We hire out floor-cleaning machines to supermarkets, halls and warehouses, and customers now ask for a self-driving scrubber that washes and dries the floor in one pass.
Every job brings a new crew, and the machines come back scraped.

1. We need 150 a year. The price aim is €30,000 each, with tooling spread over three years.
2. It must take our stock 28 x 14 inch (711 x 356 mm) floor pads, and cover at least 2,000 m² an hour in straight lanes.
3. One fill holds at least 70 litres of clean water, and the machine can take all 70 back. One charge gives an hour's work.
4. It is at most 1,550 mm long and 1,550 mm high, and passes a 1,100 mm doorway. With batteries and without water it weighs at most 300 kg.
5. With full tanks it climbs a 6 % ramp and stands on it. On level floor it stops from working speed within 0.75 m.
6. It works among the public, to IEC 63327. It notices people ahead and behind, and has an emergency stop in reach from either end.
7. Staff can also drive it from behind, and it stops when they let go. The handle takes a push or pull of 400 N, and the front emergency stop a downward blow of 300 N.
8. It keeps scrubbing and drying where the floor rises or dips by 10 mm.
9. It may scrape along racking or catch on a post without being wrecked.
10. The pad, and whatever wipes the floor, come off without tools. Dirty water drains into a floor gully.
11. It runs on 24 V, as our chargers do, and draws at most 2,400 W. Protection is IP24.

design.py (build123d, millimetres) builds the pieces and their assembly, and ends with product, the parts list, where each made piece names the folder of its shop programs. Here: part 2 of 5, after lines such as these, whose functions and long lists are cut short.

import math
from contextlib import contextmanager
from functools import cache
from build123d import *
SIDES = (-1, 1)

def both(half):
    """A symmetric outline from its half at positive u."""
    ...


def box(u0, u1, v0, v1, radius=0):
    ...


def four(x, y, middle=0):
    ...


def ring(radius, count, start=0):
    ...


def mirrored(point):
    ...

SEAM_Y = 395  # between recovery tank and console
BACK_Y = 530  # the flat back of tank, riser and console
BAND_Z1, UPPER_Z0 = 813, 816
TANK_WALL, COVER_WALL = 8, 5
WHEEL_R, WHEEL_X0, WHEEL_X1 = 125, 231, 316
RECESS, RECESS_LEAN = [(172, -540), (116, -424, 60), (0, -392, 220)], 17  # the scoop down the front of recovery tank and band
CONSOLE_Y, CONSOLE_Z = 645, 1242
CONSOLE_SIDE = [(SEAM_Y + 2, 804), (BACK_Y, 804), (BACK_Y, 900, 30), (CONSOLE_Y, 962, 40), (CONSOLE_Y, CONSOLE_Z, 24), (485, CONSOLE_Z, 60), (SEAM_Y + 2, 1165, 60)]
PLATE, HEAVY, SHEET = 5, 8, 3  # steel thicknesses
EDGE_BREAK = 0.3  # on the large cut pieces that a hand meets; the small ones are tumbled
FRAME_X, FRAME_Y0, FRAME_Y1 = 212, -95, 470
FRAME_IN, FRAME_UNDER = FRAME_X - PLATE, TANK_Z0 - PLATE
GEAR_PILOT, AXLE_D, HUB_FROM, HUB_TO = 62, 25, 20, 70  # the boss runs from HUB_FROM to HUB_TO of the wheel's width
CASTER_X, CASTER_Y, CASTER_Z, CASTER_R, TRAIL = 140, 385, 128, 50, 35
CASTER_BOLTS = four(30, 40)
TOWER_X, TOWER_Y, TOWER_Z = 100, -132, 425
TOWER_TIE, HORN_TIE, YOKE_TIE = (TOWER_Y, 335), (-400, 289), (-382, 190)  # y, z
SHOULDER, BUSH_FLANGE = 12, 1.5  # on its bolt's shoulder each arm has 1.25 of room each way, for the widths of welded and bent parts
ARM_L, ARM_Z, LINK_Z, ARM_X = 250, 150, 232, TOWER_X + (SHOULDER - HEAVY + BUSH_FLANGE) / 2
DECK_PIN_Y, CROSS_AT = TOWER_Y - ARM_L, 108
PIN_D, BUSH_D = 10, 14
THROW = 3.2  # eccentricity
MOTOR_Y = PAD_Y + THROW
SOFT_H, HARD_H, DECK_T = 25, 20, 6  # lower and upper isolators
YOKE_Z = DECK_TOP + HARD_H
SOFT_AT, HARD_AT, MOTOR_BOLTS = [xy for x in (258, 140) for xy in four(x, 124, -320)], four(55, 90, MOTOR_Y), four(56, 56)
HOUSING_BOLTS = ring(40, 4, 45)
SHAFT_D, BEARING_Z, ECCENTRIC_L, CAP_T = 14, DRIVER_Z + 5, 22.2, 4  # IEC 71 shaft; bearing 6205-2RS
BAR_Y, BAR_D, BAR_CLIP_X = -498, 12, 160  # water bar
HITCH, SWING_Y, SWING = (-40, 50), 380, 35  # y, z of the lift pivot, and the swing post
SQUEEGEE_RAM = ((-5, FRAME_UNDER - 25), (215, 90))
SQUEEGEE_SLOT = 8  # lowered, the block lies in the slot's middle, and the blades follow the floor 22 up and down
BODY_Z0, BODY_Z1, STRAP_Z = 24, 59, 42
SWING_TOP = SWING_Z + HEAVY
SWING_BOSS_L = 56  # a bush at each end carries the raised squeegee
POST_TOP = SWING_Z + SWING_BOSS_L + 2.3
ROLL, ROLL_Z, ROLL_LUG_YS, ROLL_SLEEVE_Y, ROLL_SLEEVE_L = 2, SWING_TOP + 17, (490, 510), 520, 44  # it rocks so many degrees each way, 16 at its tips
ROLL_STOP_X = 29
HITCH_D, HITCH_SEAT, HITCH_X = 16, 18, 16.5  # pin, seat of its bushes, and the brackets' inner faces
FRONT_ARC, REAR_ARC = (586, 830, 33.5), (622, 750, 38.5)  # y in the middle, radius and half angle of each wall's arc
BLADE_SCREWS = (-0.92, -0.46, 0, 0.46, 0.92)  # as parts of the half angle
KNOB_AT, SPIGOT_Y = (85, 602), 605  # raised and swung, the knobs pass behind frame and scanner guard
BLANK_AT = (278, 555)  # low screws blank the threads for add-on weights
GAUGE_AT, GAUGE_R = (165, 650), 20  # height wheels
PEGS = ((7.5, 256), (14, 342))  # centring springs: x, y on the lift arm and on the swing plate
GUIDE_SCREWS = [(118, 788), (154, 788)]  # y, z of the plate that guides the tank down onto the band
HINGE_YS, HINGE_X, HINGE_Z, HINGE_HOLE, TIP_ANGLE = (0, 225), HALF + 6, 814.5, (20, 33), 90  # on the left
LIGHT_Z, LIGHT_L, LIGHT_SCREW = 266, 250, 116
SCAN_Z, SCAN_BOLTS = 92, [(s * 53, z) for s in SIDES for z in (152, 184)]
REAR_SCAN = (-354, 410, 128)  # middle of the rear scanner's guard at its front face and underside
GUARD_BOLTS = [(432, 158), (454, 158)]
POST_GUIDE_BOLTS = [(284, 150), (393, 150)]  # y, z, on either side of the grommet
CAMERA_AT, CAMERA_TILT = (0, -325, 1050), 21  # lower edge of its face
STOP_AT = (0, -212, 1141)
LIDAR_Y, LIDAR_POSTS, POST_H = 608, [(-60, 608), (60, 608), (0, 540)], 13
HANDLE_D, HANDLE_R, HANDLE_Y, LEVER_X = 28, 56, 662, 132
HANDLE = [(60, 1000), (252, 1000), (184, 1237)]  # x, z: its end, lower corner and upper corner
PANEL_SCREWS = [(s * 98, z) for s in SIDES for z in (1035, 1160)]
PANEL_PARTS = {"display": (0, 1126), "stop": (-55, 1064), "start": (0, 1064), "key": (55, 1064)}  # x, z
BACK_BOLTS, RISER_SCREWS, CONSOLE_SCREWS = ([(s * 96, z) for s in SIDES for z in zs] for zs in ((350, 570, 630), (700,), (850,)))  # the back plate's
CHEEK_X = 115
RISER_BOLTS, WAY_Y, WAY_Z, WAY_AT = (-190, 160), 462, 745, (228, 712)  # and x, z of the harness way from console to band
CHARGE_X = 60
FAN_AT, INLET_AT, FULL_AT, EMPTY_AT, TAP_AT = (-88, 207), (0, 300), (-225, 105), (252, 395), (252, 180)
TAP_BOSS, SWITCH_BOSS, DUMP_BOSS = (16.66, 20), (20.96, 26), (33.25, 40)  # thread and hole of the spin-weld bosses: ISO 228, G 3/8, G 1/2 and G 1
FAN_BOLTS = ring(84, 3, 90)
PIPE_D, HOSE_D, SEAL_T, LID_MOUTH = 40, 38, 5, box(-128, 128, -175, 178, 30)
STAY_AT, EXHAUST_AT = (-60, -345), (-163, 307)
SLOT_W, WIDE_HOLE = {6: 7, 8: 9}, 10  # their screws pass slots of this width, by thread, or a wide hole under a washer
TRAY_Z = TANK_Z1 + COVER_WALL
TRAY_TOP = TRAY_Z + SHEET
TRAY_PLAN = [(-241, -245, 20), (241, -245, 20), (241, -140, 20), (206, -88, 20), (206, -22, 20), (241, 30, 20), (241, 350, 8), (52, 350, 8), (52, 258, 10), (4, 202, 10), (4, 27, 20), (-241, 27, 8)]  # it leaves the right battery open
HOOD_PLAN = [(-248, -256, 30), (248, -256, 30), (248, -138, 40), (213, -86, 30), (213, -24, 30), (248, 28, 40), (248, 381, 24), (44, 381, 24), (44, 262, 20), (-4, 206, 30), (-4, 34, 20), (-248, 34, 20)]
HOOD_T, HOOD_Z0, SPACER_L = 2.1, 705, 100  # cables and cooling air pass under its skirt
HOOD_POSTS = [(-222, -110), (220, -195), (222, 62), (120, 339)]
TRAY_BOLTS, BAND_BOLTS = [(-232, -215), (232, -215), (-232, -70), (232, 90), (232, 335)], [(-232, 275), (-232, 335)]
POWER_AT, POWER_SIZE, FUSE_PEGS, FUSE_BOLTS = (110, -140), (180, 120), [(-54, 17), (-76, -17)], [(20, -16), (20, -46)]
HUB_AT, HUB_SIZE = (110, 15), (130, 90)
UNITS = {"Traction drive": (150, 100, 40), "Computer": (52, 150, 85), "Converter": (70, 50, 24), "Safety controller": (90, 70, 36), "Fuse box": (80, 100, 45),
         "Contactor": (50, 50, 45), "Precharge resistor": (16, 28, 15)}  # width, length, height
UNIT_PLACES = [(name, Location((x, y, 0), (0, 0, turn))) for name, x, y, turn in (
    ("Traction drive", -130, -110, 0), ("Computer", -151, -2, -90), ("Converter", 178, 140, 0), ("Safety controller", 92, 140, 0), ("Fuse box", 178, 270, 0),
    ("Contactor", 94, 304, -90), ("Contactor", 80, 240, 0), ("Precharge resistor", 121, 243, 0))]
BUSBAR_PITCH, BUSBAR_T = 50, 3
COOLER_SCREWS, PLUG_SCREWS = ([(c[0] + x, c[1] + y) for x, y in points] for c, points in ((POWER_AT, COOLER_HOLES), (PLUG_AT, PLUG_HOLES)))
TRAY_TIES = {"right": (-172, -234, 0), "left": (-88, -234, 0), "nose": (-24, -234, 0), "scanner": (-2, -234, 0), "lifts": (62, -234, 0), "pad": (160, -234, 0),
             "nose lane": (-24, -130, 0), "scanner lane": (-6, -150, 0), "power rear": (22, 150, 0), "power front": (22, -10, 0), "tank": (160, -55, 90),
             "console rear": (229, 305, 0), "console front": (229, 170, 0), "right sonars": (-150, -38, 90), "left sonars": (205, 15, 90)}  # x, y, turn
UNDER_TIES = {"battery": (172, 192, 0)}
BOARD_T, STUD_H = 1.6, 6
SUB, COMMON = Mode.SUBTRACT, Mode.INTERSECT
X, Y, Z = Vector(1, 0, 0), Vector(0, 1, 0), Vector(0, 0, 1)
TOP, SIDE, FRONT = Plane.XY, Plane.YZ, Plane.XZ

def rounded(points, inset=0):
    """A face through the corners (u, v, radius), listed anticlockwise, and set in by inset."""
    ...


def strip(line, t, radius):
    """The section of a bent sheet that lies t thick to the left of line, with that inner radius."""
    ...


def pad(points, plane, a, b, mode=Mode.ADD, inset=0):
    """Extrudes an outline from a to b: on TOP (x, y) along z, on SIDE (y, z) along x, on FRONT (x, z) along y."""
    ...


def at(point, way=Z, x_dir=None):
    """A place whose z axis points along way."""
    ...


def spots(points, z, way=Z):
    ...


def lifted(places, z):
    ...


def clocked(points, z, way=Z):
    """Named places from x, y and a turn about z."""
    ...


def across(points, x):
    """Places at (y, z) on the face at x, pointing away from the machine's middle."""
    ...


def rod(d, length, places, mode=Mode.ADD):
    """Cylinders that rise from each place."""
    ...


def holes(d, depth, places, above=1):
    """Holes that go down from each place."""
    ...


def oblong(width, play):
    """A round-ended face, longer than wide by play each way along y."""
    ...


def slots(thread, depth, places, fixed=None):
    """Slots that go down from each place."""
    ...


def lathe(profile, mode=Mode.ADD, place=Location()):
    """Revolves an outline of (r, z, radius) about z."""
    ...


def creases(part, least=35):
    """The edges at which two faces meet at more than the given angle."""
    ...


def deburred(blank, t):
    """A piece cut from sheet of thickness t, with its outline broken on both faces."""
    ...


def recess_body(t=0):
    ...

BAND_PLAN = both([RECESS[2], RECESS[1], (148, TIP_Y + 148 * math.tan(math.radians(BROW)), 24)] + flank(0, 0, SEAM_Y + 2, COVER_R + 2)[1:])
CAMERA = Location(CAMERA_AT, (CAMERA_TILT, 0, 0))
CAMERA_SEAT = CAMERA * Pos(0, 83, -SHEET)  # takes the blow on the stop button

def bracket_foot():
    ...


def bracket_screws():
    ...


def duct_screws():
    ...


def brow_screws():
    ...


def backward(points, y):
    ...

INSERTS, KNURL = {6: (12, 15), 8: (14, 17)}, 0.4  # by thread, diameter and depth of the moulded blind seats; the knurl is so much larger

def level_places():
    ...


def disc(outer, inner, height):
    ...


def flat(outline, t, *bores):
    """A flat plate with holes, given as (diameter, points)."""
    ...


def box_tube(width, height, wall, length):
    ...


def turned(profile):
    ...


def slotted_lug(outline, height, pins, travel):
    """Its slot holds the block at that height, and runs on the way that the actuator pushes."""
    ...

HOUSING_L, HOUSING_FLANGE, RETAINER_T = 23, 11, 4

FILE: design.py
def make_bearing_retainer():  # its pilot centres it and holds the outer ring down; seat 35 H8 for the shaft seal
    with BuildPart() as p:
        lathe([(17.5, 0), (22.5, 0), (22.5, -1), (25.95, -1), (25.95, 0), (49, 0), (49, RETAINER_T), (18, RETAINER_T), (17.5, RETAINER_T - 0.5)])
        with Locations(*spots(HOUSING_BOLTS, RETAINER_T)):
            CounterSinkHole(3.3, 6.72, RETAINER_T, 90)
    return p.part


def make_shaft_seal():  # 25 x 35 x 4
    return turned([(12.3, 1.5), (14.5, 0), (17.6, 0), (17.6, 4), (16.3, 4), (16.3, 1.2), (14.8, 1.2), (12.3, 3)])


def make_end_seal():  # 45 x 5; shuts the housing toward the pad
    return turned([(0, 0), (22.6, 0), (22.6, 4.3), (22, 5), (21, 5), (21, 1.3), (0, 1.3)])


# 25 g6: the load turns with it, so the inner ring may slide, and the isolators alone press the pad down
ECCENTRIC = [(0, 0), (12.49, 0), (12.49, 21.4), (12, ECCENTRIC_L), (0, ECCENTRIC_L)]  # z points down; the shaft lies THROW toward -x
KEYWAY_TO = SHAFT_D / 2 + 2.3  # DIN 6885, 5 x 5


def make_eccentric():
    with BuildPart() as p:
        lathe(ECCENTRIC)
        holes(SHAFT_D, ECCENTRIC_L, spots([(-THROW, 0)], ECCENTRIC_L))
        pad(box(-THROW, KEYWAY_TO - THROW, -2.5, 2.5), TOP, 0, ECCENTRIC_L, SUB)
    return p.part


def make_counterweight():
    with BuildPart() as p:
        with BuildSketch():
            Circle(96)
            add(rounded([(-100, -100), (-24, -100), (-7, -19, 8), (19, -19, 18), (19, 19, 18), (-7, 19, 8), (-24, 100), (-100, 100)]), mode=COMMON)
            Circle(SHAFT_D / 2, mode=SUB)
            add(rounded(box(0, KEYWAY_TO, -2.5, 2.5)), mode=SUB)
        extrude(amount=DECK_T)
    return p.part


def make_shaft_cap():  # catches the pad plate if the isolators tear; countersunk for ISO 10642 M6
    return turned([(3.3, 0), (15.5, 0), (15.5, CAP_T - 0.5), (15, CAP_T), (6.72, CAP_T), (3.3, CAP_T - 3.42)])


def make_deck_yoke():
    front, rear = MOTOR_Y - 116, MOTOR_Y + 114
    with BuildPart() as p:
        pad(strip([(-TOWER_X, 250), (-TOWER_X, YOKE_Z), (TOWER_X, YOKE_Z), (TOWER_X, 250)], PLATE, 6), FRONT, front, rear)
        pad([(front, 100), (rear, 100), (rear, 150), (-282, 150), (DECK_PIN_Y + 14, LINK_Z + 16, 14), (DECK_PIN_Y - 16, LINK_Z + 16, 14), (front, 150, 10)], SIDE, -120, 120, COMMON)
        for s in SIDES:  # cut back for the cross tube
            pad(box(s * 104 - 24, s * 104 + 24, -282, -200, 4), TOP, 100, 200, SUB)
            holes(8, PLATE, across([(DECK_PIN_Y, ARM_Z), (DECK_PIN_Y, LINK_Z)], s * TOWER_X))
        holes(6.5, PLATE, across([YOKE_TIE], TOWER_X))
        holes(146, PLATE, spots([(0, MOTOR_Y)], YOKE_Z + PLATE))
        holes(9, PLATE, spots(HARD_AT, YOKE_Z + PLATE))
    return p.part


WATER_HOLES = [(30 + 45 * k, 1.5 + 0.2 * k) for k in range(6)]  # distance and diameter, growing outward


def make_water_tube():
    with BuildPart() as p:
        add(disc(BAR_D, BAR_D - 2, 268))
        for z, d in WATER_HOLES:
            holes(d, 3, [at((BAR_D / 2, 0, z), X)])
    return p.part


# ---------------------------------------------------------------- squeegee
def arc_place(arc, part, out, z):
    """On a wall's arc, and out behind it, pointing to the rear."""
    y, radius, half = arc
    way = Vector(math.sin(math.radians(part * half)), math.cos(math.radians(part * half)))
    return at(Vector(0, y - radius, z) + way * (radius + out), way)


def curved(arc, out, t, z0, z1, d):
    """A strip along an arc, with the holes of the blade screws."""
    y, radius, half = arc
    centre = Location((0, y - radius, 0), (0, 0, 90 - half))
    revolve(centre * (FRONT * rounded(box(radius + out, radius + out + t, z0, z1))), Axis.Z.located(centre), 2 * half)
    holes(d, t + 1, [arc_place(arc, k, out + t, STRAP_Z) for k in BLADE_SCREWS])


STRIPS = {"front wall": (FRONT_ARC, 0, PLATE, BODY_Z0, BODY_Z1, 5), "rear wall": (REAR_ARC, -2, PLATE, BODY_Z0, BODY_Z1, 5),
          "front blade": (FRONT_ARC, -3, 3, 0, BODY_Z1 - 1, 6), "rear blade": (REAR_ARC, 3, 3, 0, BODY_Z1 - 1, 6),
          "front strap": (FRONT_ARC, -5, 2, 20, BODY_Z1 - 2, 6), "rear strap": (REAR_ARC, 6, 2, 20, BODY_Z1 - 2, 6)}  # arc, out, thickness, bottom, top, holes
NOTCHES, NOTCH_SIZE = [k / 5 for k in range(-4, 5)], (6, 8)


def squeegee_strip(name):
    with BuildPart() as p:
        curved(*STRIPS[name])
        if name == "front blade":  # notches let the water in
            with Locations(*[arc_place(FRONT_ARC, k, 0, 0) for k in NOTCHES]):
                Box(NOTCH_SIZE[0], 2 * NOTCH_SIZE[1], 12, mode=SUB)
    return p.part


def make_front_wall():
    return squeegee_strip("front wall")


def make_rear_wall():
    return squeegee_strip("rear wall")


def make_front_blade():
    return squeegee_strip("front blade")


def make_rear_blade():
    return squeegee_strip("rear blade")


def make_front_strap():
    return deburred(squeegee_strip("front strap"), STRIPS["front strap"][2])


def make_rear_strap():
    return deburred(squeegee_strip("rear strap"), STRIPS["rear strap"][2])


def squeegee_top_blank():
    with BuildPart() as p:
        with BuildSketch() as outline:
            with Locations((0, REAR_ARC[0] - REAR_ARC[1])):
                Circle(REAR_ARC[1] + 13)
            with Locations(*mirrored((GAUGE_AT[0], GAUGE_AT[1] - 25))):
                SlotCenterToCenter(50, 30, rotation=90)
            with Locations((0, FRONT_ARC[0] - FRONT_ARC[1])):
                Circle(FRONT_ARC[1] - 10, mode=SUB)
            add(rounded([(0, -195), (533, 520), (0, 900), (-533, 520)]), mode=COMMON)
            fillet([v for v in outline.vertices() if abs(v.X) > 430], 8)
        extrude(amount=HEAVY)
        holes(32, HEAVY, spots([(0, SPIGOT_Y)], HEAVY))
        holes(8, HEAVY, spots(mirrored(KNOB_AT) + mirrored(BLANK_AT), HEAVY))
        holes(8.4, HEAVY, spots(mirrored(GAUGE_AT), HEAVY))
    return p.part


def make_squeegee_top():
    return deburred(squeegee_top_blank(), HEAVY)


PLUG_T, SPIGOT_L = 12, 50


def make_end_plug():  # shuts the channel's tip, so that the air comes in along the floor
    return flat(both([(9, 4), (9, BODY_Z0), (4.7, BODY_Z0), (4.7, BODY_Z1)]), PLUG_T)


def make_hose_spigot():  # for 38 mm hose
    return disc(HOSE_D, HOSE_D - 4, SPIGOT_L)


ARM_FROM, ARM_TO = HITCH[0] - 22, SWING_Y + 22


def make_squeegee_arm():  # x runs to the rear from the middle of its length
    middle = (ARM_FROM + ARM_TO) / 2
    with BuildPart() as p:
        box_tube(30, 30, 3, ARM_TO - ARM_FROM)
        chamfer(p.faces().filter_by(Axis.X).edges(), EDGE_BREAK)
        holes(HITCH_SEAT, 30, [at((HITCH[0] - middle, 15, 0), Y)])
        holes(20, 30, spots([(SWING_Y - middle, 0)], 15))
        holes(6, 4, spots([(PEGS[0][1] - middle, s * PEGS[0][0]) for s in SIDES], 15))
    return p.part


def make_squeegee_lug():
    return slotted_lug([(-24, 0), (28, 0), (26, 32, 8), (-10, 43, 6)], SQUEEGEE_RAM[1][1] - HITCH[1] - 15, SQUEEGEE_RAM, SQUEEGEE_SLOT)


def post_profile(length):
    """A journal of 20, tapped M10 at its end."""
    return [(0, 0), (9.97, 0), (9.97, length - 0.8), (9.2, length), (5, length), (5, length - 16.3), (4.25, length - 16.3), (4.25, length - 21.3), (0, length - 23.8)]


def make_swing_post():
    return turned(post_profile(POST_TOP - HITCH[1] + 15))


ROLL_PIN_END = ROLL_SLEEVE_Y + ROLL_SLEEVE_L + 2.3


def make_roll_pin():
    return turned(post_profile(ROLL_PIN_END - ROLL_LUG_YS[0]))


def make_roll_lug():  # drawn in x, z; its wings stop the carrier's prongs
    gap, pin = round(ROLL_STOP_X * math.tan(math.radians(ROLL)), 1), ROLL_Z - SWING_TOP
    return flat(both([(17, 0), (19, gap), (ROLL_STOP_X, gap), (ROLL_STOP_X, 8, 3), (10, pin + 17, 16)]), HEAVY, (20.1, [(0, pin)]))


def sleeve_profile(length):
    """The seat of two swing bushes."""
    return [(12, 0), (17, 0), (17, length - 0.5), (16.5, length), (12.5, length), (12, length - 0.5)]


def make_roll_sleeve():
    return turned(sleeve_profile(ROLL_SLEEVE_L))


def make_swing_boss():
    return turned(sleeve_profile(SWING_BOSS_L))


def make_swing_bush():
    return turned([(10.08, 0), (15, 0), (15, 2), (12.045, 2), (12.045, 22.4), (11.5, 23), (10.08, 23)])


def make_spring_peg():
    return turned([(0, 0), (4.5, 0), (4.5, 1.5), (2.95, 1.5), (2.95, 14.5), (2.5, 15), (0, 15)])


STOP_D, STOP_L, STOP_R = 12, 18, 38
STOP_PIN = ring(STOP_R, 1, SWING - 90 + math.degrees(math.asin((15 + STOP_D / 2) / STOP_R)))[0]  # from the post; it meets the arm's side
STOP_PINS = mirrored((STOP_PIN[0], SWING_Y + STOP_PIN[1]))


def make_stop_pin():
    with BuildPart() as p:
        rod(STOP_D, STOP_L, [Location()])
    return p.part


def make_swing_plate():
    return flat(both([(24, 330, 6), (52, 362, 12), (24, 410, 30), (19, ROLL_LUG_YS[1] + HEAVY, 2)]), HEAVY, (34.3, [(0, SWING_Y)]), (6, mirrored(PEGS[1])), (STOP_D, STOP_PINS))


def squeegee_carrier_blank():
    prong = [(22, ROLL_SLEEVE_Y + 1, 2), (22, ROLL_LUG_YS[1] - 2, 3), (38, ROLL_LUG_YS[1] - 2, 3), (46, 534, 16)]
    with BuildPart() as p:
        pad(both(prong + [(110, 580, 16), (110, 618, 8), (60, 618, 10), (36, 572, 14)]), TOP, 0, HEAVY)
        for x, y in mirrored(KNOB_AT):  # open notches let the squeegee pull free on impact
            pad(box(x - 4.5, x + 4.5, y - 4.5, y + 60, 4.4), TOP, 0, HEAVY, SUB)
    return p.part


def make_squeegee_carrier():
    return deburred(squeegee_carrier_blank(), HEAVY)


# ---------------------------------------------------------------- recovery tank's inside
PIPE_L = 270


def make_standpipe():
    return disc(PIPE_D, PIPE_D - 4, PIPE_L)


FLOAT_Y, BALL_R, CAGE_H, SEAT_D = 66, 29.5, 105, 36
BASKET_H = 115


def make_float_head():
    """Leads the air from the ball's seat across to the fan's standpipe."""
    with BuildPart() as p:
        pad(box(-25, 25, -25, FLOAT_Y + 25, 24), TOP, 0, 30)
        rod(52, 24, [Pos(0, 0, -20)])
        rod(59.8, 14, [Pos(0, FLOAT_Y, -10)])
        pad(box(-22, 22, -22, FLOAT_Y + 22, 21), TOP, 4, 27, SUB)
        holes(46, 20, [Location()], above=0)
        holes(SEAT_D, 15, spots([(0, 0), (0, FLOAT_Y)], 4))
    return p.part


def make_debris_basket():
    with BuildPart() as p:
        pad(strip([(-139, 0), (-122, 0), (-122, -BASKET_H), (122, -BASKET_H), (122, 0), (139, 0)], 1, 1.5), FRONT, -52, 52)
        pad(strip([(-56, -55), (-56, -BASKET_H), (56, -BASKET_H), (56, -55)], 1, 1.5), SIDE, -118, 118)
        with BuildSketch(TOP.offset(-BASKET_H)):
            with GridLocations(14, 46, 16, 2):
                SlotOverall(38, 6.4, rotation=90)
        extrude(amount=1, mode=SUB)
    return p.part


PORT_Z = UPPER_Z0 - 30


def make_port_bracket():
    back = SEAM_Y + 2 - COVER_WALL
    with BuildPart() as p:
        pad(strip([(back, WAY_Z - 14), (back, PORT_Z), (INLET_AT[1] - 38, PORT_Z)], SHEET, 4), SIDE, -38, 38)
        holes(HOSE_D + 0.3, SHEET, spots([INLET_AT], PORT_Z))
        slots(6, SHEET, backward(mirrored((25, WAY_Z)), back))
    return p.part


def make_exhaust_plate():
    with BuildPart() as p:
        add(flat([(-245, 262, 6), (-124, 262, 36), (-124, 350, 36), (-245, 350, 6)], SHEET, (HOSE_D + 0.3, [EXHAUST_AT])))
        slots(6, SHEET, spots(BAND_BOLTS, SHEET))
    return p.part


def make_exhaust_elbow():
    """Same origin as the fan. Its wide flange lands on a bellows, which follows 7 of lift and 10 of shift."""
    corner = FAN_HORN.position + Vector(EXHAUST_AT) - Vector(FAN_AT)
    mouth = Vector(corner.X, corner.Y, TRAY_TOP - PORT_Z)
    with BuildPart() as p:
        add(pipe([(FAN_HORN * Pos(0, 0, 78)).position, corner, mouth], 24, HOSE_D + 6, HOSE_D + 0.4))
        add(Pos(mouth) * disc(90, HOSE_D + 0.4, 4))
    return p.part


# ---------------------------------------------------------------- sensors' mounts, latches and console
def make_sonar_holder():
    with BuildPart() as p:
        lathe([(8.1, -14), (10.3, -14), (10.8, -13), (10.8, 0), (23, 0), (23, 3.5, 2), (9.5, 3.5), (8.1, 2)])
        holes(3.8, 4, spots([(0, s * 17) for s in SIDES], 3.5))
    return p.part


def make_tank_guide():  # drawn in y, z
    (y0, z), (y1, _) = GUIDE_SCREWS
    return flat(box(y0 - 14, y1 + 14, z - 14, 850, 4), SHEET, (6.6, GUIDE_SCREWS))


def make_latch_hook():  # the strap pulls toward +y, and the tongue leans away from it
    with BuildPart() as p:
        pad(strip([(-12, 0), (19, 0), (16, 18)], SHEET, 3), SIDE, -11, 11)
        pad(both([(11, -12, 4), (11, 10, 3), (5, 10, 2), (5, 25)]), TOP, -1, 25, COMMON)
        holes(6.6, SHEET, spots([(0, 0)], SHEET))
    return p.part


CAMERA_SCREWS = [CAMERA * at((s * 28, 18, -SHEET), -Z) for s in SIDES]
LIP_SCREWS = [CAMERA * Pos(s * 48, 7, 0) for s in SIDES]


def make_camera_bracket():
    """Carries camera and stop button on the tank's brow."""
    shelf, upright_y = STOP_AT[2] - SHEET, STOP_AT[1] - 24
    nose, foot = CAMERA * Pos(0, 0, -SHEET), bracket_foot()
    rise = foot.y_axis.direction
    heel, toe = foot.position - rise * 24, foot.position + rise * 14
    line = [(nose.position.Y, nose.position.Z), (upright_y, nose.position.Z + (upright_y - nose.position.Y) * math.tan(math.radians(CAMERA_TILT))),
            (upright_y, shelf), (heel.Y - 2 * (shelf - heel.Z), shelf), (heel.Y, heel.Z), (toe.Y, toe.Z)]
    with BuildPart() as p:
        pad(strip(line, SHEET, 3), SIDE, -39, 39)
        extrude(nose * rounded(box(-56, 56, 0, 14, 4)), SHEET)
        extrude(foot * rounded(box(-70, 70, -14, 14, 8)), SHEET)
        holes(22.3, 5, [at(STOP_AT)])  # IEC 60947-5-1, 22 mm
        holes(6.6, 1, [CAMERA_SEAT], above=5)
        slots(6, SHEET + 2, lifted(bracket_screws(), SHEET + 1), fixed=CAMERA_SEAT)
        holes(5.5, 4, CAMERA_SCREWS)
        holes(4, SHEET, LIP_SCREWS)
    return p.part


def duct_body(t, top):
    lean, floor = math.tan(math.radians(RECESS_LEAN)), RECESS[2][1] - 8
    with BuildPart() as p:
        pad([(floor - 25, 772, 16), (floor + 90, 772), (floor + 90, top), (floor - 25 + (top - UPPER_Z0) * lean, top), (floor - 25, UPPER_Z0, 120)], SIDE, -25 + t, 25 - t, inset=t)
        fillet([e for e in creases(p.part) if abs(e.center().X) > 20 and e.center().Z < top - 5 and e.center().Y < floor + 80], 15.5 - t)
    return p.part


STUD_SEAT, STUD_BOSS, STUD_REACH = 5.95, 11, 23.5  # the lower push stud's seat
STUD_PLAY, STUD_LIP = 8, [(3.5, 3), (3.5, 7), (3, 7), (2.6, 6.3), (3, 3)]  # the upper one's is a slot, whose lipped flanks snap behind a barb


def make_cable_duct():
    lower, upper = duct_screws()
    with BuildPart() as p:
        add(duct_body(0, 1016))
        add(duct_body(2.5, 1030), mode=SUB)
        rod(STUD_BOSS, STUD_REACH + 1, [lower * Pos(0, 0, -1)])
        extrude(upper * Pos(0, 0, -1) * oblong(STUD_BOSS, STUD_PLAY), STUD_REACH + 1)
        add(recess_body(), mode=COMMON)
        pad(BAND_PLAN, TOP, 760, BAND_Z1 + 14, SUB, -2.5)
        holes(STUD_SEAT, 3, [lower], above=16)
        extrude(upper * Pos(0, 0, -3) * oblong(6, STUD_PLAY), 23, mode=SUB)
        for turn in (0, 180):
            extrude(upper * Rot(0, 0, turn) * (FRONT * rounded(STUD_LIP)), STUD_PLAY / 2, both=True)
    return p.part


def scanner_holes(y, z):
    return backward(mirrored((22, z + 76)), y)


def make_scanner_bracket():  # y = 0 lies on the nose cover
    with BuildPart() as p:
        pad(strip([(-100, 0), (0, 0), (0, 102)], SHEET, 3), SIDE, -62, 62)
        pad([(-62, -100, 56), (62, -100, 56), (62, 1), (-62, 1)], TOP, -1, 110, COMMON)
        slots(6, SHEET, backward([(x, z - SCAN_Z) for x, z in SCAN_BOLTS], 0))
        holes(18, SHEET, backward([(0, 76)], 0))
        with Locations(*scanner_holes(0, 0)):
            CounterSinkHole(3.5, 5.6, SHEET, 90)
    return p.part


HOOD_SCREWS = mirrored((22, -25))


def make_scanner_hood():  # same origin as the bracket
    with BuildPart() as p:
        pad([(-69, -92, 42), (69, -92, 42), (69, 0), (-69, 0)], TOP, 46, 116)
        fillet([e for e in p.edges().group_by(Axis.Z)[-1] if e.center().Y < -1], 20)
        offset(amount=-2.5, openings=[p.faces().sort_by(Axis.Z)[0], p.faces().sort_by(Axis.Y)[-1]])
        rod(16, 15, spots(HOOD_SCREWS, 99))
        pad(box(-17, 17, 62, 80, 3), FRONT, -95, -80, SUB)  # window for the scanner's display
        holes(5.5, 18, spots(HOOD_SCREWS, 116))
        holes(11, 13, spots(HOOD_SCREWS, 116))
    return p.part


def make_scanner_guard():  # y = 0 is its front face
    inner = -FRAME_X - REAR_SCAN[0]
    with BuildPart() as p:
        pad([(-42, 7), (72, 7), (72, 12), (inner - 7, 12), (inner - 7, 48), (70, 48, 6), (42, 80, 6), (42, 100, 3), (-44, 100, 3), (-44, 54, 3), (-36, 48, 3), (-36, 16, 3), (-42, 12)], FRONT, 0, SHEET)
        pad(strip([(0, 8), (0, 0), (12, 0)], SHEET, 3), SIDE, -42, 72)
        pad([(-42, 10), (72, 10), (72, 60, 10), (40, 92, 20), (-56, 92, 36), (-56, 22, 14)], TOP, 0, SHEET)
        pad(strip([(inner - 9, 0), (inner, 0), (inner, 56)], SHEET, 3), TOP, 12, 48)
        holes(5.5, SHEET, scanner_holes(SHEET, 0))
        holes(9, SHEET, across([(y - REAR_SCAN[1], z - REAR_SCAN[2]) for y, z in GUARD_BOLTS], inner))
    return p.part


def make_post_guide():  # leads posts out past the scanner guard
    tip, z = REAR_SCAN[0] - 56, REAR_SCAN[2]
    with BuildPart() as p:
        pad(strip([(tip - 10, z), (-FRAME_X, z), (-FRAME_X, z + 34)], PLATE, 5), FRONT, 260, 412)
        pad([(-320, 266, 20), (-200, 266), (-200, 406), (tip, 406, 4), (tip, 394, 20)], TOP, z - 8, z + 42, COMMON)
        pad(box(-224, -200, 320, 380, 4), TOP, z - 8, z + 42, SUB)  # room for grommet and cable
        holes(9, PLATE, across(POST_GUIDE_BOLTS, -FRAME_X - PLATE))
    return p.part


def make_guard_gusset():
    inner = -FRAME_X - REAR_SCAN[0] - SHEET
    return flat([(40, SHEET), (inner - 4, SHEET), (inner, SHEET + 4), (inner, 56), (inner - 10, 56, 6), (40, 11, 4)], SHEET)


def make_lidar_bracket():
    (y1, z1), (y0, z0) = CONSOLE_SIDE[5][:2], CONSOLE_SIDE[6][:2]
    with BuildPart() as p:
        pad(strip([(y0 + (y1 - y0) * 0.3, z0 + (z1 - z0) * 0.3), (y1, z1), (622, z1)], SHEET, 4), SIDE, -70, 70)
        pad(both([(46, 400), (46, 570, 10), (70, 592, 8), (70, 622, 8)]), TOP, 1100, 1300, COMMON)
        slots(6, SHEET + 3, lifted(spots(LIDAR_POSTS, CONSOLE_Z) + brow_screws(), SHEET + 2))
    return p.part


def make_lidar_post():
    return turned([(3.3, 0), (8, 0), (8, POST_H - 0.5), (7.5, POST_H), (3.3, POST_H)])


LIDAR_SCREWS = four(30, 35)


def make_lidar_plate():
    with BuildPart() as p:
        add(flat(both([(11, -78, 8), (16, -48, 5), (42, -48, 8), (42, -13, 5), (69, -11, 8), (69, 11, 8), (42, 13, 5), (42, 48, 8)]), SHEET, (5.5, LIDAR_SCREWS)))
        slots(6, SHEET, spots([(x, y - LIDAR_Y) for x, y in LIDAR_POSTS], SHEET))
    return p.part


HANDLE_LINE = HANDLE + [(-x, z) for x, z in HANDLE[::-1]]


def make_handlebar():  # drawn in x, z
    with BuildPart() as p:
        with BuildLine() as path:
            FilletPolyline(*HANDLE_LINE, radius=HANDLE_R)
        with BuildSketch(Plane((*HANDLE[0], 0), z_dir=X)):
            Circle(HANDLE_D / 2)
            Circle(HANDLE_D / 2 - 2, mode=SUB)
        sweep(path=path.line)
    return p.part


def make_control_panel():  # drawn in x, z
    with BuildPart() as p:
        add(flat(box(-112, 112, 1022, 1174, 10), SHEET, (22.3, [PANEL_PARTS[k] for k in ("stop", "start", "key")])))
        slots(6, SHEET, spots(PANEL_SCREWS, SHEET))
        z = PANEL_PARTS["display"][1]
        pad(box(-55, 55, z - 30, z + 30, 2), TOP, 0, SHEET, SUB)
    return p.part


BACK_Z0, BACK_Z1 = 332, 872


def back_plate_blank():
    edge = CHEEK_X + PLATE + 5
    with BuildPart() as p:
        add(flat(both([(74, 680, 30), (80, BACK_Z0, 8), (edge, BACK_Z0, 4), (edge, BACK_Z1, 4), (70, BACK_Z1, 8), (70, 800, 30)]), SHEET,
                 (WIDE_HOLE, RISER_SCREWS + CONSOLE_SCREWS), (24, [(CHARGE_X, WAY_Z)])))
        slots(8, SHEET, spots(BACK_BOLTS, SHEET))
    return p.part


def make_back_plate():  # ties tank, riser and console together; drawn in x, z
    return deburred(back_plate_blank(), SHEET)


def handle_cheek_blank():
    y, z = BACK_Y + SHEET, HANDLE[0][1]
    return flat([(y, BACK_Z0 + 6), (y + 12, BACK_Z0 + 6, 6), (y + 45, 620, 200), (y + 40, 874, 40), (HANDLE_Y + 26, 936, 50), (HANDLE_Y + 26, z, 6), (HANDLE_Y, z), (HANDLE_Y, z - 10), (HANDLE_Y - 14, z - 10), (HANDLE_Y - 14, 957, 44), (y, 895, 34)],
                PLATE, (HANDLE_D, [(HANDLE_Y, z)]))


def make_handle_cheek():  # takes the handlebar's load past the console, down to the solution tank; drawn in y, z
    return deburred(handle_cheek_blank(), PLATE)


def flange_holes(name):
    return [(0, s * (UNITS[name][1] / 2 + 7.5)) for s in SIDES]


UNIT_SCREWS = [tuple((where * Pos(xy)).position)[:2] for name, where in UNIT_PLACES for xy in flange_holes(name)]
TRAY_NUTS = {-1: UNIT_SCREWS + HOOD_POSTS, 1: COOLER_SCREWS + PLUG_SCREWS}  # clinched in from below and from above


def board_holes(size):
    return four(size[0] / 2 - 5, size[1] / 2 - 5) + [(0, s * (size[1] / 2 - 5)) for s in SIDES]


STANDOFFS = [(c[0] + x, c[1] + y) for c, size in ((POWER_AT, POWER_SIZE), (HUB_AT, HUB_SIZE)) for x, y in board_holes(size)]

def make_electronics_tray():
    with BuildPart() as p:
        pad(TRAY_PLAN, TOP, 0, SHEET)
        pad(strip([(-250, -24), (-250, 0), (-244, 0)], SHEET, 4), SIDE, -180, 180)
        slots(6, SHEET, spots(TRAY_BOLTS, SHEET))
        holes(6.5, SHEET, clocked(TRAY_TIES | UNDER_TIES, SHEET).values())
        holes(4.2, SHEET, spots(STANDOFFS, SHEET))
        holes(5.4, SHEET, spots(TRAY_NUTS[-1] + TRAY_NUTS[1], SHEET))
        holes(76, SHEET, spots([POWER_AT], SHEET))
    return p.part


HOOD_TOP = TRAY_TOP + SPACER_L + HOOD_T


def hood_body(t, below):
    """Its sides have 3 degrees of draft."""
    slope = math.tan(math.radians(3))
    with BuildPart() as p:
        loft([TOP.offset(z) * rounded(HOOD_PLAN, t + (z - HOOD_Z0) * slope) for z in (HOOD_Z0 - below, HOOD_TOP - t)], ruled=True)
        fillet(p.edges().group_by(Axis.Z)[-1], 10 - t)
    return p.part


def make_electronics_hood():  # sheds drips and splashes outside the tray's edges, and covers the live studs
    with BuildPart() as p:
        add(hood_body(0, 0))
        add(hood_body(HOOD_T, 2), mode=SUB)
        holes(4.5, HOOD_T + 1, spots(HOOD_POSTS, HOOD_TOP))
    return p.part


def make_busbar():
    return flat(box(-8, 8, -9, BUSBAR_PITCH + 9, 4), BUSBAR_T, (8.5, [(0, 0), (0, BUSBAR_PITCH)]))


def board(size, *bores):
    return flat(box(-size[0] / 2, size[0] / 2, -size[1] / 2, size[1] / 2), BOARD_T, (3.2, board_holes(size)), *bores)


def make_power_board():
    return board(POWER_SIZE, (2.4, FUSE_PEGS), (5.3, FUSE_BOLTS))


def make_sensor_board():
    return board(HUB_SIZE)


# ---------------------------------------------------------------- standard parts
def hexagon(flats, z0, z1, mode=Mode.ADD):
    pad(ring(flats / math.sqrt(3), 6), TOP, z0, z1, mode)


def make_screw(standard, d, length):
    shank = [(0, -length), (d / 2 - 0.5, -length), (d / 2, 0.5 - length)]
    with BuildPart() as p:
        if standard == "ISO4017":
            lathe(shank + [(d / 2, 0), (0, 0)])
            flats, head = {6: (10, 4), 8: (13, 5.3)}[d]
            hexagon(flats, 0, head)
        elif standard == "ISO10642":
            lathe(shank + [(d / 2, -0.62 * d), (1.12 * d, 0), (0, 0)])
            hexagon(0.62 * d, -0.44 * d, 0, SUB)
        elif standard == "TAPPING":
            lathe([(0, -length), (0.1 * d, -length), (d / 2, 0.8 * d - length), (d / 2, 0), (0.95 * d, 0), (0.95 * d, 0.83 * d, 0.4 * d), (0, 0.83 * d)])
            hexagon(0.6 * d, 0.4 * d, d, SUB)
        else:
            r = {3: 5.7, 4: 7.6, 5: 9.5, 6: 10.5, 8: 14, 10: 17.5}[d] / 2
            lathe(shank + [(d / 2, 0), (r, 0), (r, 0.08 * d), (0.7 * r, 0.55 * d, 0.4 * d), (0, 0.55 * d)])
            hexagon(0.62 * d, 0.22 * d, d, SUB)
    return p.part


def make_shoulder_bolt():  # ISO 7379, 10 x 12, M8
    with BuildPart() as p:
        lathe([(0, -SHOULDER - 13), (4, -SHOULDER - 13), (4, -SHOULDER), (4.98, -SHOULDER), (4.98, 0), (8, 0), (8, 7, 0.6), (0, 7)])
        hexagon(5, 3, 7, SUB)
    return p.part


def make_spacer():  # M4, male and female
    with BuildPart() as p:
        hexagon(8, 0, SPACER_L)
        rod(4, 8, [Pos(0, 0, -8)])
        holes(4, 10, [Pos(0, 0, SPACER_L)])
    return p.part


def make_nut(kind, d=8):
    flats, height = {6: {"lock": (10, 5.2)}, 8: {"thin": (13, 4), "lock": (13, 6.8), "weld": (14, 6.5)}}[d][kind]
    with BuildPart() as p:
        hexagon(flats, 0, height)
        if kind == "lock":
            lathe([(0, height), (flats / 2 - 0.4, height), (flats / 2 - 1.3, height + 0.3 * d), (0, height + 0.3 * d)])
        rod(d, 10, [Location()], SUB)
    return p.part


def make_clinch_nut():  # M4
    return turned([(2, -0.9), (2.7, -0.9), (2.7, 0), (3.95, 0), (3.95, 2), (2, 2)])


def insert_length(thread):
    return INSERTS[thread][1] - 2


def make_insert(thread):  # two barbed rings melt in; their teeth are left off
    r, length = INSERTS[thread][0] / 2, insert_length(thread)
    barbs = [point for z in (-6.5, -2.5) for point in ((r, z - 1), (r + KNURL / 2, z), (r, z))]
    return turned([(thread / 2, -length), (r - 1.9, -length), (r, 4 - length), *barbs, (r, 0), (thread / 2, 0)])


def make_push_stud():
    return turned([(0, -10), (3, -10), (3, 3), (2.3, 7), (3, 7), (2.3, 11), (3, 11), (3, 13), (2, 15), (0, 15)])


def make_e_clip(groove, outside, t):
    with BuildPart() as p:
        add(disc(outside, groove, t))
        pad([(0, -0.3 * groove), (outside, -0.75 * groove), (outside, 0.75 * groove), (0, 0.3 * groove)], TOP, 0, t, SUB)
    return p.part


def make_hitch_bush():  # ISO 3547
    return turned([(HITCH_D / 2 + 0.02, 0), (12, 0), (12, 1), (HITCH_SEAT / 2 + 0.03, 1), (HITCH_SEAT / 2 + 0.03, 12), (HITCH_D / 2 + 0.02, 12)])


def make_buffer():
    return turned([(0, -8), (3, -8), (4, -COVER_WALL), (3.25, -COVER_WALL), (3.25, 0), (10, 0), (10, UPPER_Z0 - BAND_Z1, 1), (0, UPPER_Z0 - BAND_Z1)])


def make_key(width, height, length):
    with BuildPart() as p:
        pad(box(0, height, 0.015 - width / 2, width / 2 - 0.015), TOP, 0, length)  # h9
    return p.part


def make_grommet(t):
    return turned([(9.5, -t - 2), (13.8, -t - 2, 1), (13.8, -t), (12.5, -t), (12.5, 0), (15, 0), (15, 2, 1), (9.5, 2)])


def make_tie_mount():  # push-in saddle; the bundle lies along y
    with BuildPart() as p:
        pad(box(-6, 6, -7, 7, 2), TOP, 0, 5)
        pad(box(-3, 3, 1.5, 3.5), SIDE, -7, 7, SUB)
        lathe([(0, -4.5), (2.6, -4.5), (3.25, -3.5), (3.25, -2.8), (2.6, -2.8), (3.25, -1.8), (3.25, 0), (0, 0)])
    return p.part


def make_screw_mount():
    with BuildPart() as p:
        pad(box(-8, 22, -8, 8, 3), TOP, 0, 3)
        pad(box(9, 22, -8, 8, 2), TOP, 0, 6)
        pad(box(-3, 3, 2, 4.5), SIDE, 8, 23, SUB)
        holes(6.6, 3, spots([(0, 0)], 3))
    return p.part


# ---------------------------------------------------------------- bought drives
def socket(d, places, height=6):
    """Round sockets whose mouths lie at the places."""
    rod(d + 3, height, [p * Pos(0, 0, -height) for p in places])
    holes(d, 2, places, above=0)


MOTOR_SOCKET, ENCODER_SOCKET = (at((-60, 0, z), -X) for z in (-62, -26))
AXLE_SEAT = WHEEL_X0 + HUB_FROM - FRAME_IN


def make_gearmotor():  # z runs outward from its flange, x to the rear: gearbox, motor, brake, encoder
    with BuildPart() as p:
        pad(box(-52, 52, -52, 52, 12), TOP, -90, 0)
        rod(GEAR_PILOT, 4, [Location()])
        lathe([(0, 0), (46, 0), (46, 10), (42, 10), (42, 150), (44, 150), (44, 163), (37, 163), (37, 196, 3), (25, 196), (25, 214, 3), (0, 214)], place=at((52, 0, -48), X))
        pad(box(222, 230, -56, 50, 3), TOP, -52, -44)  # brake release
        holes(32.2, 34, spots([(0, 0)], 4))
        holes(8, 16, spots(four(38, 38), 0))
        socket(23, [MOTOR_SOCKET], 8)
        socket(12, [ENCODER_SOCKET], 8)
    return p.part


def make_gear_shaft():
    end = AXLE_SEAT + HUB_TO - HUB_FROM - 1
    with BuildPart() as p:
        lathe([(0, -29.9), (16, -29.9), (16, AXLE_SEAT), (12.49, AXLE_SEAT), (12.49, end - 1), (11.5, end), (5, end), (5, end - 22), (0, end - 22)])
        pad(box(8.5, 13, -4, 4), TOP, AXLE_SEAT + 4, AXLE_SEAT + 44, SUB)
    return p.part


MOTOR_LEAD = at((38, 57, 165), (2, 3, 0))


def make_pad_motor():
    with BuildPart() as p:
        pad(box(-68, 68, -68, 68, 12), TOP, 0, 10)
        lathe([(10.1, -3), (35, -3), (35, 5), (60, 5), (60, 150), (62.5, 150), (62.5, 185), (50, 195, 6), (0, 195), (0, 30), (10.1, 30)])
        holes(20.2, 31, spots([(0, 0)], 28))
        holes(6.6, 10, spots(MOTOR_BOLTS, 10))
        rod(18, 12, [MOTOR_LEAD * Pos(0, 0, -12)])
    return p.part


def make_motor_shaft():
    with BuildPart() as p:
        lathe([(0, -18), (3, -18), (3, -35), (6.5, -35), (6.99, -34.5), (6.99, -8), (10, -8), (10, 29.9), (0, 29.9)])
        pad(box(4, 8, -2.5, 2.5), TOP, -33.5, -8.5, SUB)
    return p.part


RAM_LEAD = at((67, 0, 39), X)


def clevis(way, throat):
    rod(22, throat + 15, [at((0, 0, -11 * way), way * Z)])
    pad(box(-4.2, 4.2, -12, 12), TOP, *sorted((-12 * way, throat * way)), SUB)
    holes(PIN_D, 24, [at((12, 0, 0), X)])


def make_actuator():  # z runs from its rear pin toward the rod
    with BuildPart() as p:
        clevis(1, 19)
        pad(box(-20, 63, -20, 20, 18), TOP, 22, 56)
        rod(34, 94, [Pos(0, 0, 56)])
        rod(38, 75, [Pos(42, 0, 56)])
        holes(20.2, 92, spots([(0, 0)], 150))
        rod(10, 8, [RAM_LEAD * Pos(0, 0, -8)])
    return p.part


def make_actuator_rod():
    with BuildPart() as p:
        rod(20, 90, [Pos(0, 0, -130)])
        clevis(-1, 37)
    return p.part


def make_lower_isolator():  # as fitted: all round the orbit it leans by the throw
    with BuildPart() as p:
        for share, d in ((0, 40), (0.5, 35), (1, 40)):
            with BuildSketch(Plane((0, share * THROW, 2 + share * (SOFT_H - 4)))):
                Circle(d / 2)
        loft()
        rod(12, 11, [Location()], SUB)
    return p.part


def make_stud_plate():  # an isolator's bonded steel end with its stud
    return turned([(0, -2), (20, -2), (20, 0), (4, 0), (4, 16), (0, 16)])


def make_isolator_foot():  # the steel end that is bonded into it
    return turned([(4, 0), (20, 0), (20, 2), (6, 2), (6, 11), (4, 11)])


def make_upper_isolator():
    return turned(box(0, 20, 2, HARD_H - 2))


def make_pad(width, length, t):
    return flat(box(-width / 2, width / 2, -length / 2, length / 2, 4), t)


def make_caster_plate():
    with BuildPart() as p:
        pad(box(-41, 41, -51, 51, 8), TOP, -4, 0)
        rod(66, 6, [Pos(0, 0, -10)])
        holes(9, 4, spots(CASTER_BOLTS, 0))
        rod(20.2, 8, [Pos(0, 0, -10)], SUB)
    return p.part


def make_caster_fork():
    z = CASTER_R - CASTER_Z
    with BuildPart() as p:
        lathe([(0, -20), (32, -20), (32, -10.1), (10, -10.1), (10, -2.1), (0, -2.1)])
        for x in (-22, 18):
            pad([(-22, -19), (TRAIL - 10, z - 12, 10), (TRAIL + 16, z - 12, 10), (22, -19)], SIDE, x, x + 4)
        rod(12, 44, [at((-22, TRAIL, z), X)])
    return p.part


def make_small_wheel(radius, width, bore):
    return turned([(bore / 2, -width / 2 - 1.8), (bore, -width / 2 - 1.8), (bore, -width / 2), (radius, -width / 2, width / 4), (radius, width / 2, width / 4), (bore, width / 2), (bore, width / 2 + 1.8), (bore / 2, width / 2 + 1.8)])


def make_gauge_fork():  # origin on its axle
    with BuildPart() as p:
        pad(strip([(12, -7), (12, 27), (-12, 27), (-12, -7)], 2, 2), FRONT, -9, 9)
        rod(6, 26, [at((-13, 0, 0), X)])
        rod(8, 30, [Pos(0, 0, 27)])
    return p.part


SPRING_ENDS = (Vector(*PEGS[0], HITCH[1] + 23), Vector(*PEGS[1], SWING_TOP + 8))
SPRING_L = (SPRING_ENDS[1] - SPRING_ENDS[0]).length


def make_centring_spring():  # coils and two eyes
    with BuildPart() as p:
        lathe(box(4, 6, 4.6, SPRING_L - 4.6))
        with Locations(*[Location((0, 0, z), (90, 0, 0)) for z in (1, SPRING_L - 1)]):
            Torus(5, 1)
    return p.part


def make_knob(d, height, stud):
    with BuildPart() as p:
        lathe([(0, -stud), (4, -stud), (4, 0), (9, 0), (9, height * 0.4), (d / 2, height * 0.45, 2), (d / 2, height, 4), (0, height)])
        rod(d / 4, height, spots(ring(d * 0.57, 7), height * 0.3), SUB)
    return p.part


# ---------------------------------------------------------------- bought plumbing
FAN_LEAD, FAN_HORN = at((0, -52, -110), -Y), at((0, 0, -58), Vector(EXHAUST_AT) - Vector(FAN_AT))


def make_fan():  # z = 0 lies on the tank
    with BuildPart() as p:
        lathe([(0, -160), (44, -160, 8), (46, -80), (72, -80, 6), (72, -3.5, 4), (18, -3.5), (18, -70), (0, -70)])
        for x, y in FAN_BOLTS:
            rod(26, 4, [Pos(x * 0.96, y * 0.96, -9)])
            rod(14, 9, [Pos(x, y, -9)])
        holes(6.6, 9, spots(FAN_BOLTS, 0))
        rod(HOSE_D, 80, [FAN_HORN * Pos(0, 0, 20)])
        rod(32, 115, [FAN_HORN], SUB)
        rod(12, 10, [FAN_LEAD * Pos(0, 0, -10)])
    return p.part


def pipe(line, radius, d, bore):
    """A pipe along a line of points with round bends."""
    with BuildPart() as p:
        with BuildLine() as path:
            FilletPolyline(*line, radius=radius)
        with BuildSketch(Plane(line[0], z_dir=Vector(line[1]) - Vector(line[0]))):
            Circle(d / 2)
            Circle(bore / 2, mode=SUB)
        sweep(path=path.line)
    return p.part


def make_inlet_elbow():  # turns the stream down into the basket
    return pipe([(0, 0, -18), (0, 0, 28), (0, -190, 28), (0, -190, -25)], 26, PIPE_D + 6, PIPE_D - 2)


def make_port_bellows():  # as fitted; its lip follows the tank's floor
    lip = UPPER_Z0 - PORT_Z + 0.5
    return turned([(18, 0), (21, 0), (21, 11), (32, 17), (25, 23), (34, lip), (31, lip), (22, 23), (29, 17), (18, 12)])


EXHAUST_HOSE_Z = TRAY_Z - 7


def make_exhaust_hose():  # takes the damp air past the electronics and out through the tank's hose way; drawn without its ribs
    return pipe([(*EXHAUST_AT, EXHAUST_HOSE_Z), (*EXHAUST_AT, 563), (0, 405, 563), (0, 565, 480)], 80, HOSE_D + 4, HOSE_D)


def make_hose_clamp():
    with BuildPart() as p:
        add(disc(HOSE_D + 5.4, HOSE_D + 3.8, 9))
        rod(9, 20, [at((HOSE_D / 2 + 6.7, -10, 4.5), Y)])
    return p.part


def make_tank_bush():  # squeezed by a sixth between a hole of 20 and a stem of 12
    return turned([(5.7, -11), (10, -11), (11.3, -TANK_WALL - 0.5), (10.5, -TANK_WALL), (10.5, 0), (14, 0), (14, 3, 1), (5.7, 3)])


def make_weld_elbow():  # filler neck and drain
    with BuildPart() as p:
        add(pipe([(0, 0, -9), (0, 0, 30), (0, 70, 30)], 24, HOSE_D, HOSE_D - 6))
        add(Pos(0, 0, -9) * disc(PIPE_D, HOSE_D - 2, 13))
    return p.part


def make_hose_cuff():  # z = 0 lies on the spigot's end
    return turned([(19, -28), (23, -28, 1.5), (23, -3), (25, 0), (25, 14, 1.5), (18, 14), (18, -26)])


def make_cap(bore, depth):
    return turned([(bore / 2 + 1, -depth), (bore * 0.6, -depth), (bore * 0.6, bore / 8, bore / 12), (0, bore / 8), (0, 0), (bore / 2, 0), (bore / 2, 2 - depth)])


def make_plug(d, bore):
    rib = bore * 0.525  # 5 % over the bore
    return turned([(0, -8), (bore / 2 - 0.6, -8), (rib, -6), (rib, -5), (bore / 2 - 0.6, -5), (rib, -3), (rib, 0), (d / 2, 0), (d / 2, 3, 1.5), (0, 3)])


def make_level_hose():
    low, high = level_places()
    return pipe([(p * Pos(0, 0, z)).position for p, z in ((low, -13), (low, 26), (high, 22), (high, -13))], 12, 12, 9)


def make_float_cage():
    with BuildPart() as p:
        lathe([(0, -CAGE_H - 1), (31, -CAGE_H - 1), (31, 0), (30, 0), (30, -CAGE_H), (0, -CAGE_H)])
        with Locations((0, 0, -55)):
            with PolarLocations(30, 12):
                Box(6, 8, 80, mode=SUB)
    return p.part


def make_float_ball():
    with BuildPart() as p:
        Sphere(BALL_R)
    return p.part


def make_weld_boss(thread, hole):  # z = 0 lies on the tank
    return turned([(thread / 2, -3), (hole / 2 + 4, -3), (hole / 2 + 4, 0), (hole / 2, 0), (hole / 2, 7), (thread / 2, 7)])


def screw_plug(thread, hole):
    """Thread, collar with its bonded seal, and hexagon."""
    lathe([(0, -6), (hole / 2 + 3, -6), (hole / 2 + 3, -3), (thread / 2, -3), (thread / 2, 7), (0, 7)])
    hexagon(22, -14, -6)


def make_level_switch(length):  # its float passes the boss
    with BuildPart() as p:
        screw_plug(*SWITCH_BOSS)
        lathe([(0, 7), (4, 7), (4, length - 22), (9, length - 22), (9, length), (0, length)])
    return p.part


def make_dump_plug():
    with BuildPart() as p:
        screw_plug(*DUMP_BOSS)
        pad(box(-3, 3, -26, 26, 2.5), TOP, -22, -6)
    return p.part


TAP_THREAD = TAP_BOSS[0]


def make_valve_set():  # tap, strainer bowl and solenoid valve in line; z = 0 lies on the tank
    with BuildPart() as p:
        lathe([(0, -48), (11, -48), (11, -6), (14, -6), (14, -3), (TAP_THREAD / 2, -3), (TAP_THREAD / 2, 7), (0, 7)])
        rod(20, 135, [at((0, 0, -38), Y)])
        pad(box(10, 16, -5, 32, 2), TOP, -24, -14)
        lathe([(0, -100), (17, -100, 6), (19, -52), (22, -52), (22, -24, 3), (0, -24)], place=Pos(0, 62, 0))
        pad(box(-14, 14, 108, 142, 3), TOP, -52, -26)
        rod(28, 32, [Pos(0, 125, -84)])
        rod(8, 48, [Pos(0, 0, -39)], SUB)
        rod(8, 125, [at((0, 0, -38), Y)], SUB)
        rod(8, 15, [at((0, 122, -38), -X)], SUB)
    return p.part


def make_tee():
    with BuildPart() as p:
        rod(18, 28, [at((-14, 0, 0), X)])
        rod(16, 26, [Location()])
        rod(8, 26, [Location(), at((-13, 0, 0), X)], SUB)
        holes(BAR_D, 9, across([(0, 0)], 14) + across([(0, 0)], -14))
    return p.part


def make_hose_clip(bore, reach):  # P-clip; its eye lies along y
    with BuildPart() as p:
        rod(bore + 5, 14, [at((-reach, -7, bore / 2 + 2.5), Y)])
        pad(box(-reach, 9, -7, 7), TOP, 0, 2)
        rod(bore, 14, [at((-reach, -7, bore / 2 + 2.5), Y)], SUB)
        holes(6.6, 2, spots([(0, 0)], 2))
    return p.part


DRAIN_REACH = 36  # from the console to the parked hose's axis


def make_drain_clip():  # open spring clip; its eye lies along y
    with BuildPart() as p:
        rod(59, 20, [at((0, -10, DRAIN_REACH), Y)])
        pad(box(-14, 14, -10, 10), TOP, 0, 14)
        rod(54, 20, [at((0, -10, DRAIN_REACH), Y)], SUB)
        pad(both([(20, DRAIN_REACH + 10), (36, DRAIN_REACH + 40)]), FRONT, -10, 10, SUB)
        holes(6.6, 2, spots([(0, 0)], 2))
        rod(12, 12, [Pos(0, 0, 2)], SUB)
    return p.part


# ---------------------------------------------------------------- bought hardware
def make_hinge_leaf(side):  # origin on the pin; the lower leaf has the pin and the outer knuckles
    with BuildPart() as p:
        pad(box(-30, 30, *sorted((side * 7, side * 45)), 3), SIDE, -6, -3)
        for y0, y1 in ((-14.8, 14.8),) if side > 0 else ((-30, -15), (15, 30)):
            rod(11, y1 - y0, [at((0, y0, 0), Y)])
            pad(box(y0, y1, *sorted((0, side * 10))), SIDE, -5, -3)
        rod(6.1 if side > 0 else 6, 60, [at((0, -30, 0), Y)], SUB if side > 0 else Mode.ADD)
        holes(6.6, 4, [at((-3, s * HINGE_HOLE[0], side * HINGE_HOLE[1]), X) for s in SIDES])
    return p.part


def make_stay():  # webbing, folded while the tank is shut; taut 20 degrees past the point of balance
    height = UPPER_Z0 - TRAY_Z
    with BuildPart() as p:
        pad(strip([(12, height), (-131, height), (-131, height - 46), (-15, height - 46), (-15, 46), (-131, 46), (-131, 0), (12, 0)], 1.5, 4), FRONT, -10, 10)
        holes(6.6, height, spots([(0, 0)], height))
    return p.part


def make_draw_latch(length, bow):
    """Rubber strap with an eye at each end and an over-centre buckle; y runs up from the lower tongue."""
    with BuildPart() as p:
        pad(strip([(-13, -2), (18, -2), (70, bow - 2), (length - 45, bow - 2), (length - 12, -2), (length + 13, -2)], 4, 20), SIDE, -10, 10)
        pad([(length - 105, bow), (length - 38, bow), (length - 22, bow + 9, 2), (length - 26, bow + 14, 2), (length - 60, bow + 9, 20), (length - 100, bow + 13, 3)], SIDE, -12, 12)
        for y in (0.8, length - 0.8):
            pad(box(-5.6, 5.6, y - 2.5, y + 2.5), TOP, -4, 4, SUB)
    return p.part


# ---------------------------------------------------------------- bought sensors and controls
def make_lidar_foot():
    with BuildPart() as p:
        pad(box(-53, 53, -58, 58, 32), TOP, 0, 15)
        rod(5, 10, spots(LIDAR_SCREWS, 0), SUB)
    return p.part


LIDAR_SOCKETS = [at((x, 66, 28), Y) for x in (-11, 11)]


def make_lidar_housing():
    with BuildPart() as p:
        pad(box(-53, 53, -58, 58, 32), TOP, 15, 44)
        fillet(p.edges().group_by(Axis.Z)[-1], 8)
        lathe([(0, 44), (46, 44), (43, 56, 3), (0, 56)])
        socket(12, LIDAR_SOCKETS, 9)
    return p.part


def make_lidar_window():
    return turned([(0, 56), (36, 56), (32, 107), (0, 107)])


def make_lidar_cap():
    return turned([(0, 107), (40, 107), (40, 111, 1), (24, 116, 20), (0, 116)])


CAMERA_PLUGS = [at((-49, 60, z), (0, -3, -4)) for z in (26, 46)]  # z points along the cable


def make_camera_body():
    with BuildPart() as p:
        pad(box(-40, 40, 0, 70, 4), FRONT, 8, 77)
        rod(5, 10, spots(mirrored((28, 18)), 0), SUB)
    return p.part


def make_camera_plug():  # M12, angled
    with BuildPart() as p:
        lathe([(0, -9), (7.5, -9), (7.5, 8, 2), (0, 8)], place=at((0, 0, 0), -X))
        rod(9, 11, [Location()])
    return p.part


def make_camera_front():
    with BuildPart() as p:
        pad(box(-40, 40, 0, 70, 4), FRONT, 0, 8)
        chamfer(p.edges().group_by(Axis.Y)[0], 2)
        holes(5, 1, [at((12 + x, 0, z), -Y) for x, z in four(13, 8, 20)])
        holes(16, 1, [at((12, 0, 48), -Y)])
    return p.part


SCANNER_PLAN = [(-40, -80, 16), (40, -80, 16), (40, 0, 2), (-40, 0, 2)]
SCANNER_TAPS = scanner_holes(0, 0) + spots([(x, y + SHEET) for x, y in HOOD_SCREWS], 97)


def make_scanner_body():  # hangs head down; y = 0 is its back, z = 0 its bracket's underside
    with BuildPart() as p:
        pad(SCANNER_PLAN, TOP, 48, 97)
        holes(5, 10, SCANNER_TAPS)
        pad(box(-22, 22, 56, 97), FRONT, -81, -78, SUB)
    return p.part


def make_scanner_cover():  # with the display
    with BuildPart() as p:
        pad(SCANNER_PLAN, TOP, 97, 99)
        pad(box(-22, 22, 56, 97), FRONT, -80, -78)
        rod(5.5, 2, SCANNER_TAPS[2:], SUB)
        rod(7, 11, [Pos(0, -26, 99)])  # breather
    return p.part


def make_scanner_head():
    return turned([(0, 6), (29, 6, 2), (29, 12), (27, 12), (34, 42), (36, 42), (36, 48), (0, 48)])


def make_sonar():
    return turned([(0, -28), (8, -28, 1), (8, 2), (6.5, 2), (6, 1), (0, 1)])


def make_light_base():
    with BuildPart() as p:
        pad(box(-LIGHT_L / 2 - 3, LIGHT_L / 2 + 3, -17, 17, 14), TOP, 0, 4)
        slots(6, 4, spots(mirrored((LIGHT_SCREW, 0)), 4))  # a bar with slotted fixing holes
    return p.part


def make_light_lens():
    with BuildPart() as p:
        pad(box(-LIGHT_L / 2, LIGHT_L / 2, -14, 14, 11), TOP, 4, 14)
        fillet(p.edges().group_by(Axis.Z)[-1], 3)
        with Locations((0, 0, 9)):
            with GridLocations(17, 1, 12, 1):
                Sphere(6.5, arc_size1=0, align=(Align.CENTER, Align.CENTER, Align.MIN))
        slots(6, 10, spots(mirrored((LIGHT_SCREW, 0)), 14))
        holes(13, 4, spots(mirrored((LIGHT_SCREW, 0)), 14))
    return p.part


def make_switch_body():  # 22 mm panel device, IEC 60947-5-1
    return turned([(0, -34), (11, -34), (11, 0), (15, 0), (15, 5, 1), (9, 9), (0, 9)])


def make_stop_button():
    return turned([(0, -4), (7, -4), (7, -1), (5, -1), (5, 9), (13, 9), (13.5, 25, 3), (0, 25)])


def make_stop_switch():
    with BuildPart() as p:
        add(make_switch_body())
        add(make_stop_button(), mode=SUB)
    return p.part


def make_key_switch():
    with BuildPart() as p:
        add(make_switch_body())
        pad(box(-10, 10, 9, 32, 4), FRONT, -1.2, 1.2)
    return p.part


def make_display():
    with BuildPart() as p:
        pad(box(-61, 61, -36, 36, 5), TOP, 0, 5)
        pad(box(-55, 55, -30, 30, 2), TOP, -25, 0)
        pad(both([(55, -9), (55.6, -SHEET)]), FRONT, -8, 8)  # spring catches
        pad(box(-49, 49, -27, 27, 1), TOP, 4.5, 5, SUB)
    return p.part


LEVER_SOCKET, LEVER_PIN = at((0, 12, -28), -Z), (27, -10)


def make_lever_housing():  # x runs along the handlebar; it holds sensor, contact and centring spring
    with BuildPart() as p:
        pad([(0.3, -28, 3), (36, -28, 6), (36, 6, 6), (12, 17, 12), (0.3, 17)], SIDE, -9, 9)
        rod(HANDLE_D, 18, [at((-9, 0, 0), X)], SUB)
        rod(6.1, 18, [at((-9, *LEVER_PIN), X)], SUB)
    return p.part


def make_lever_cap():  # hooks into the housing above, and is screwed to it below; hook and screw are left off
    with BuildPart() as p:
        pad([(-0.3, 17), (-16.5, 17, 16), (-16.5, -12, 10), (-6, -28, 3), (-0.3, -28)], SIDE, -9, 9)
        rod(HANDLE_D, 18, [at((-9, 0, 0), X)], SUB)
    return p.part
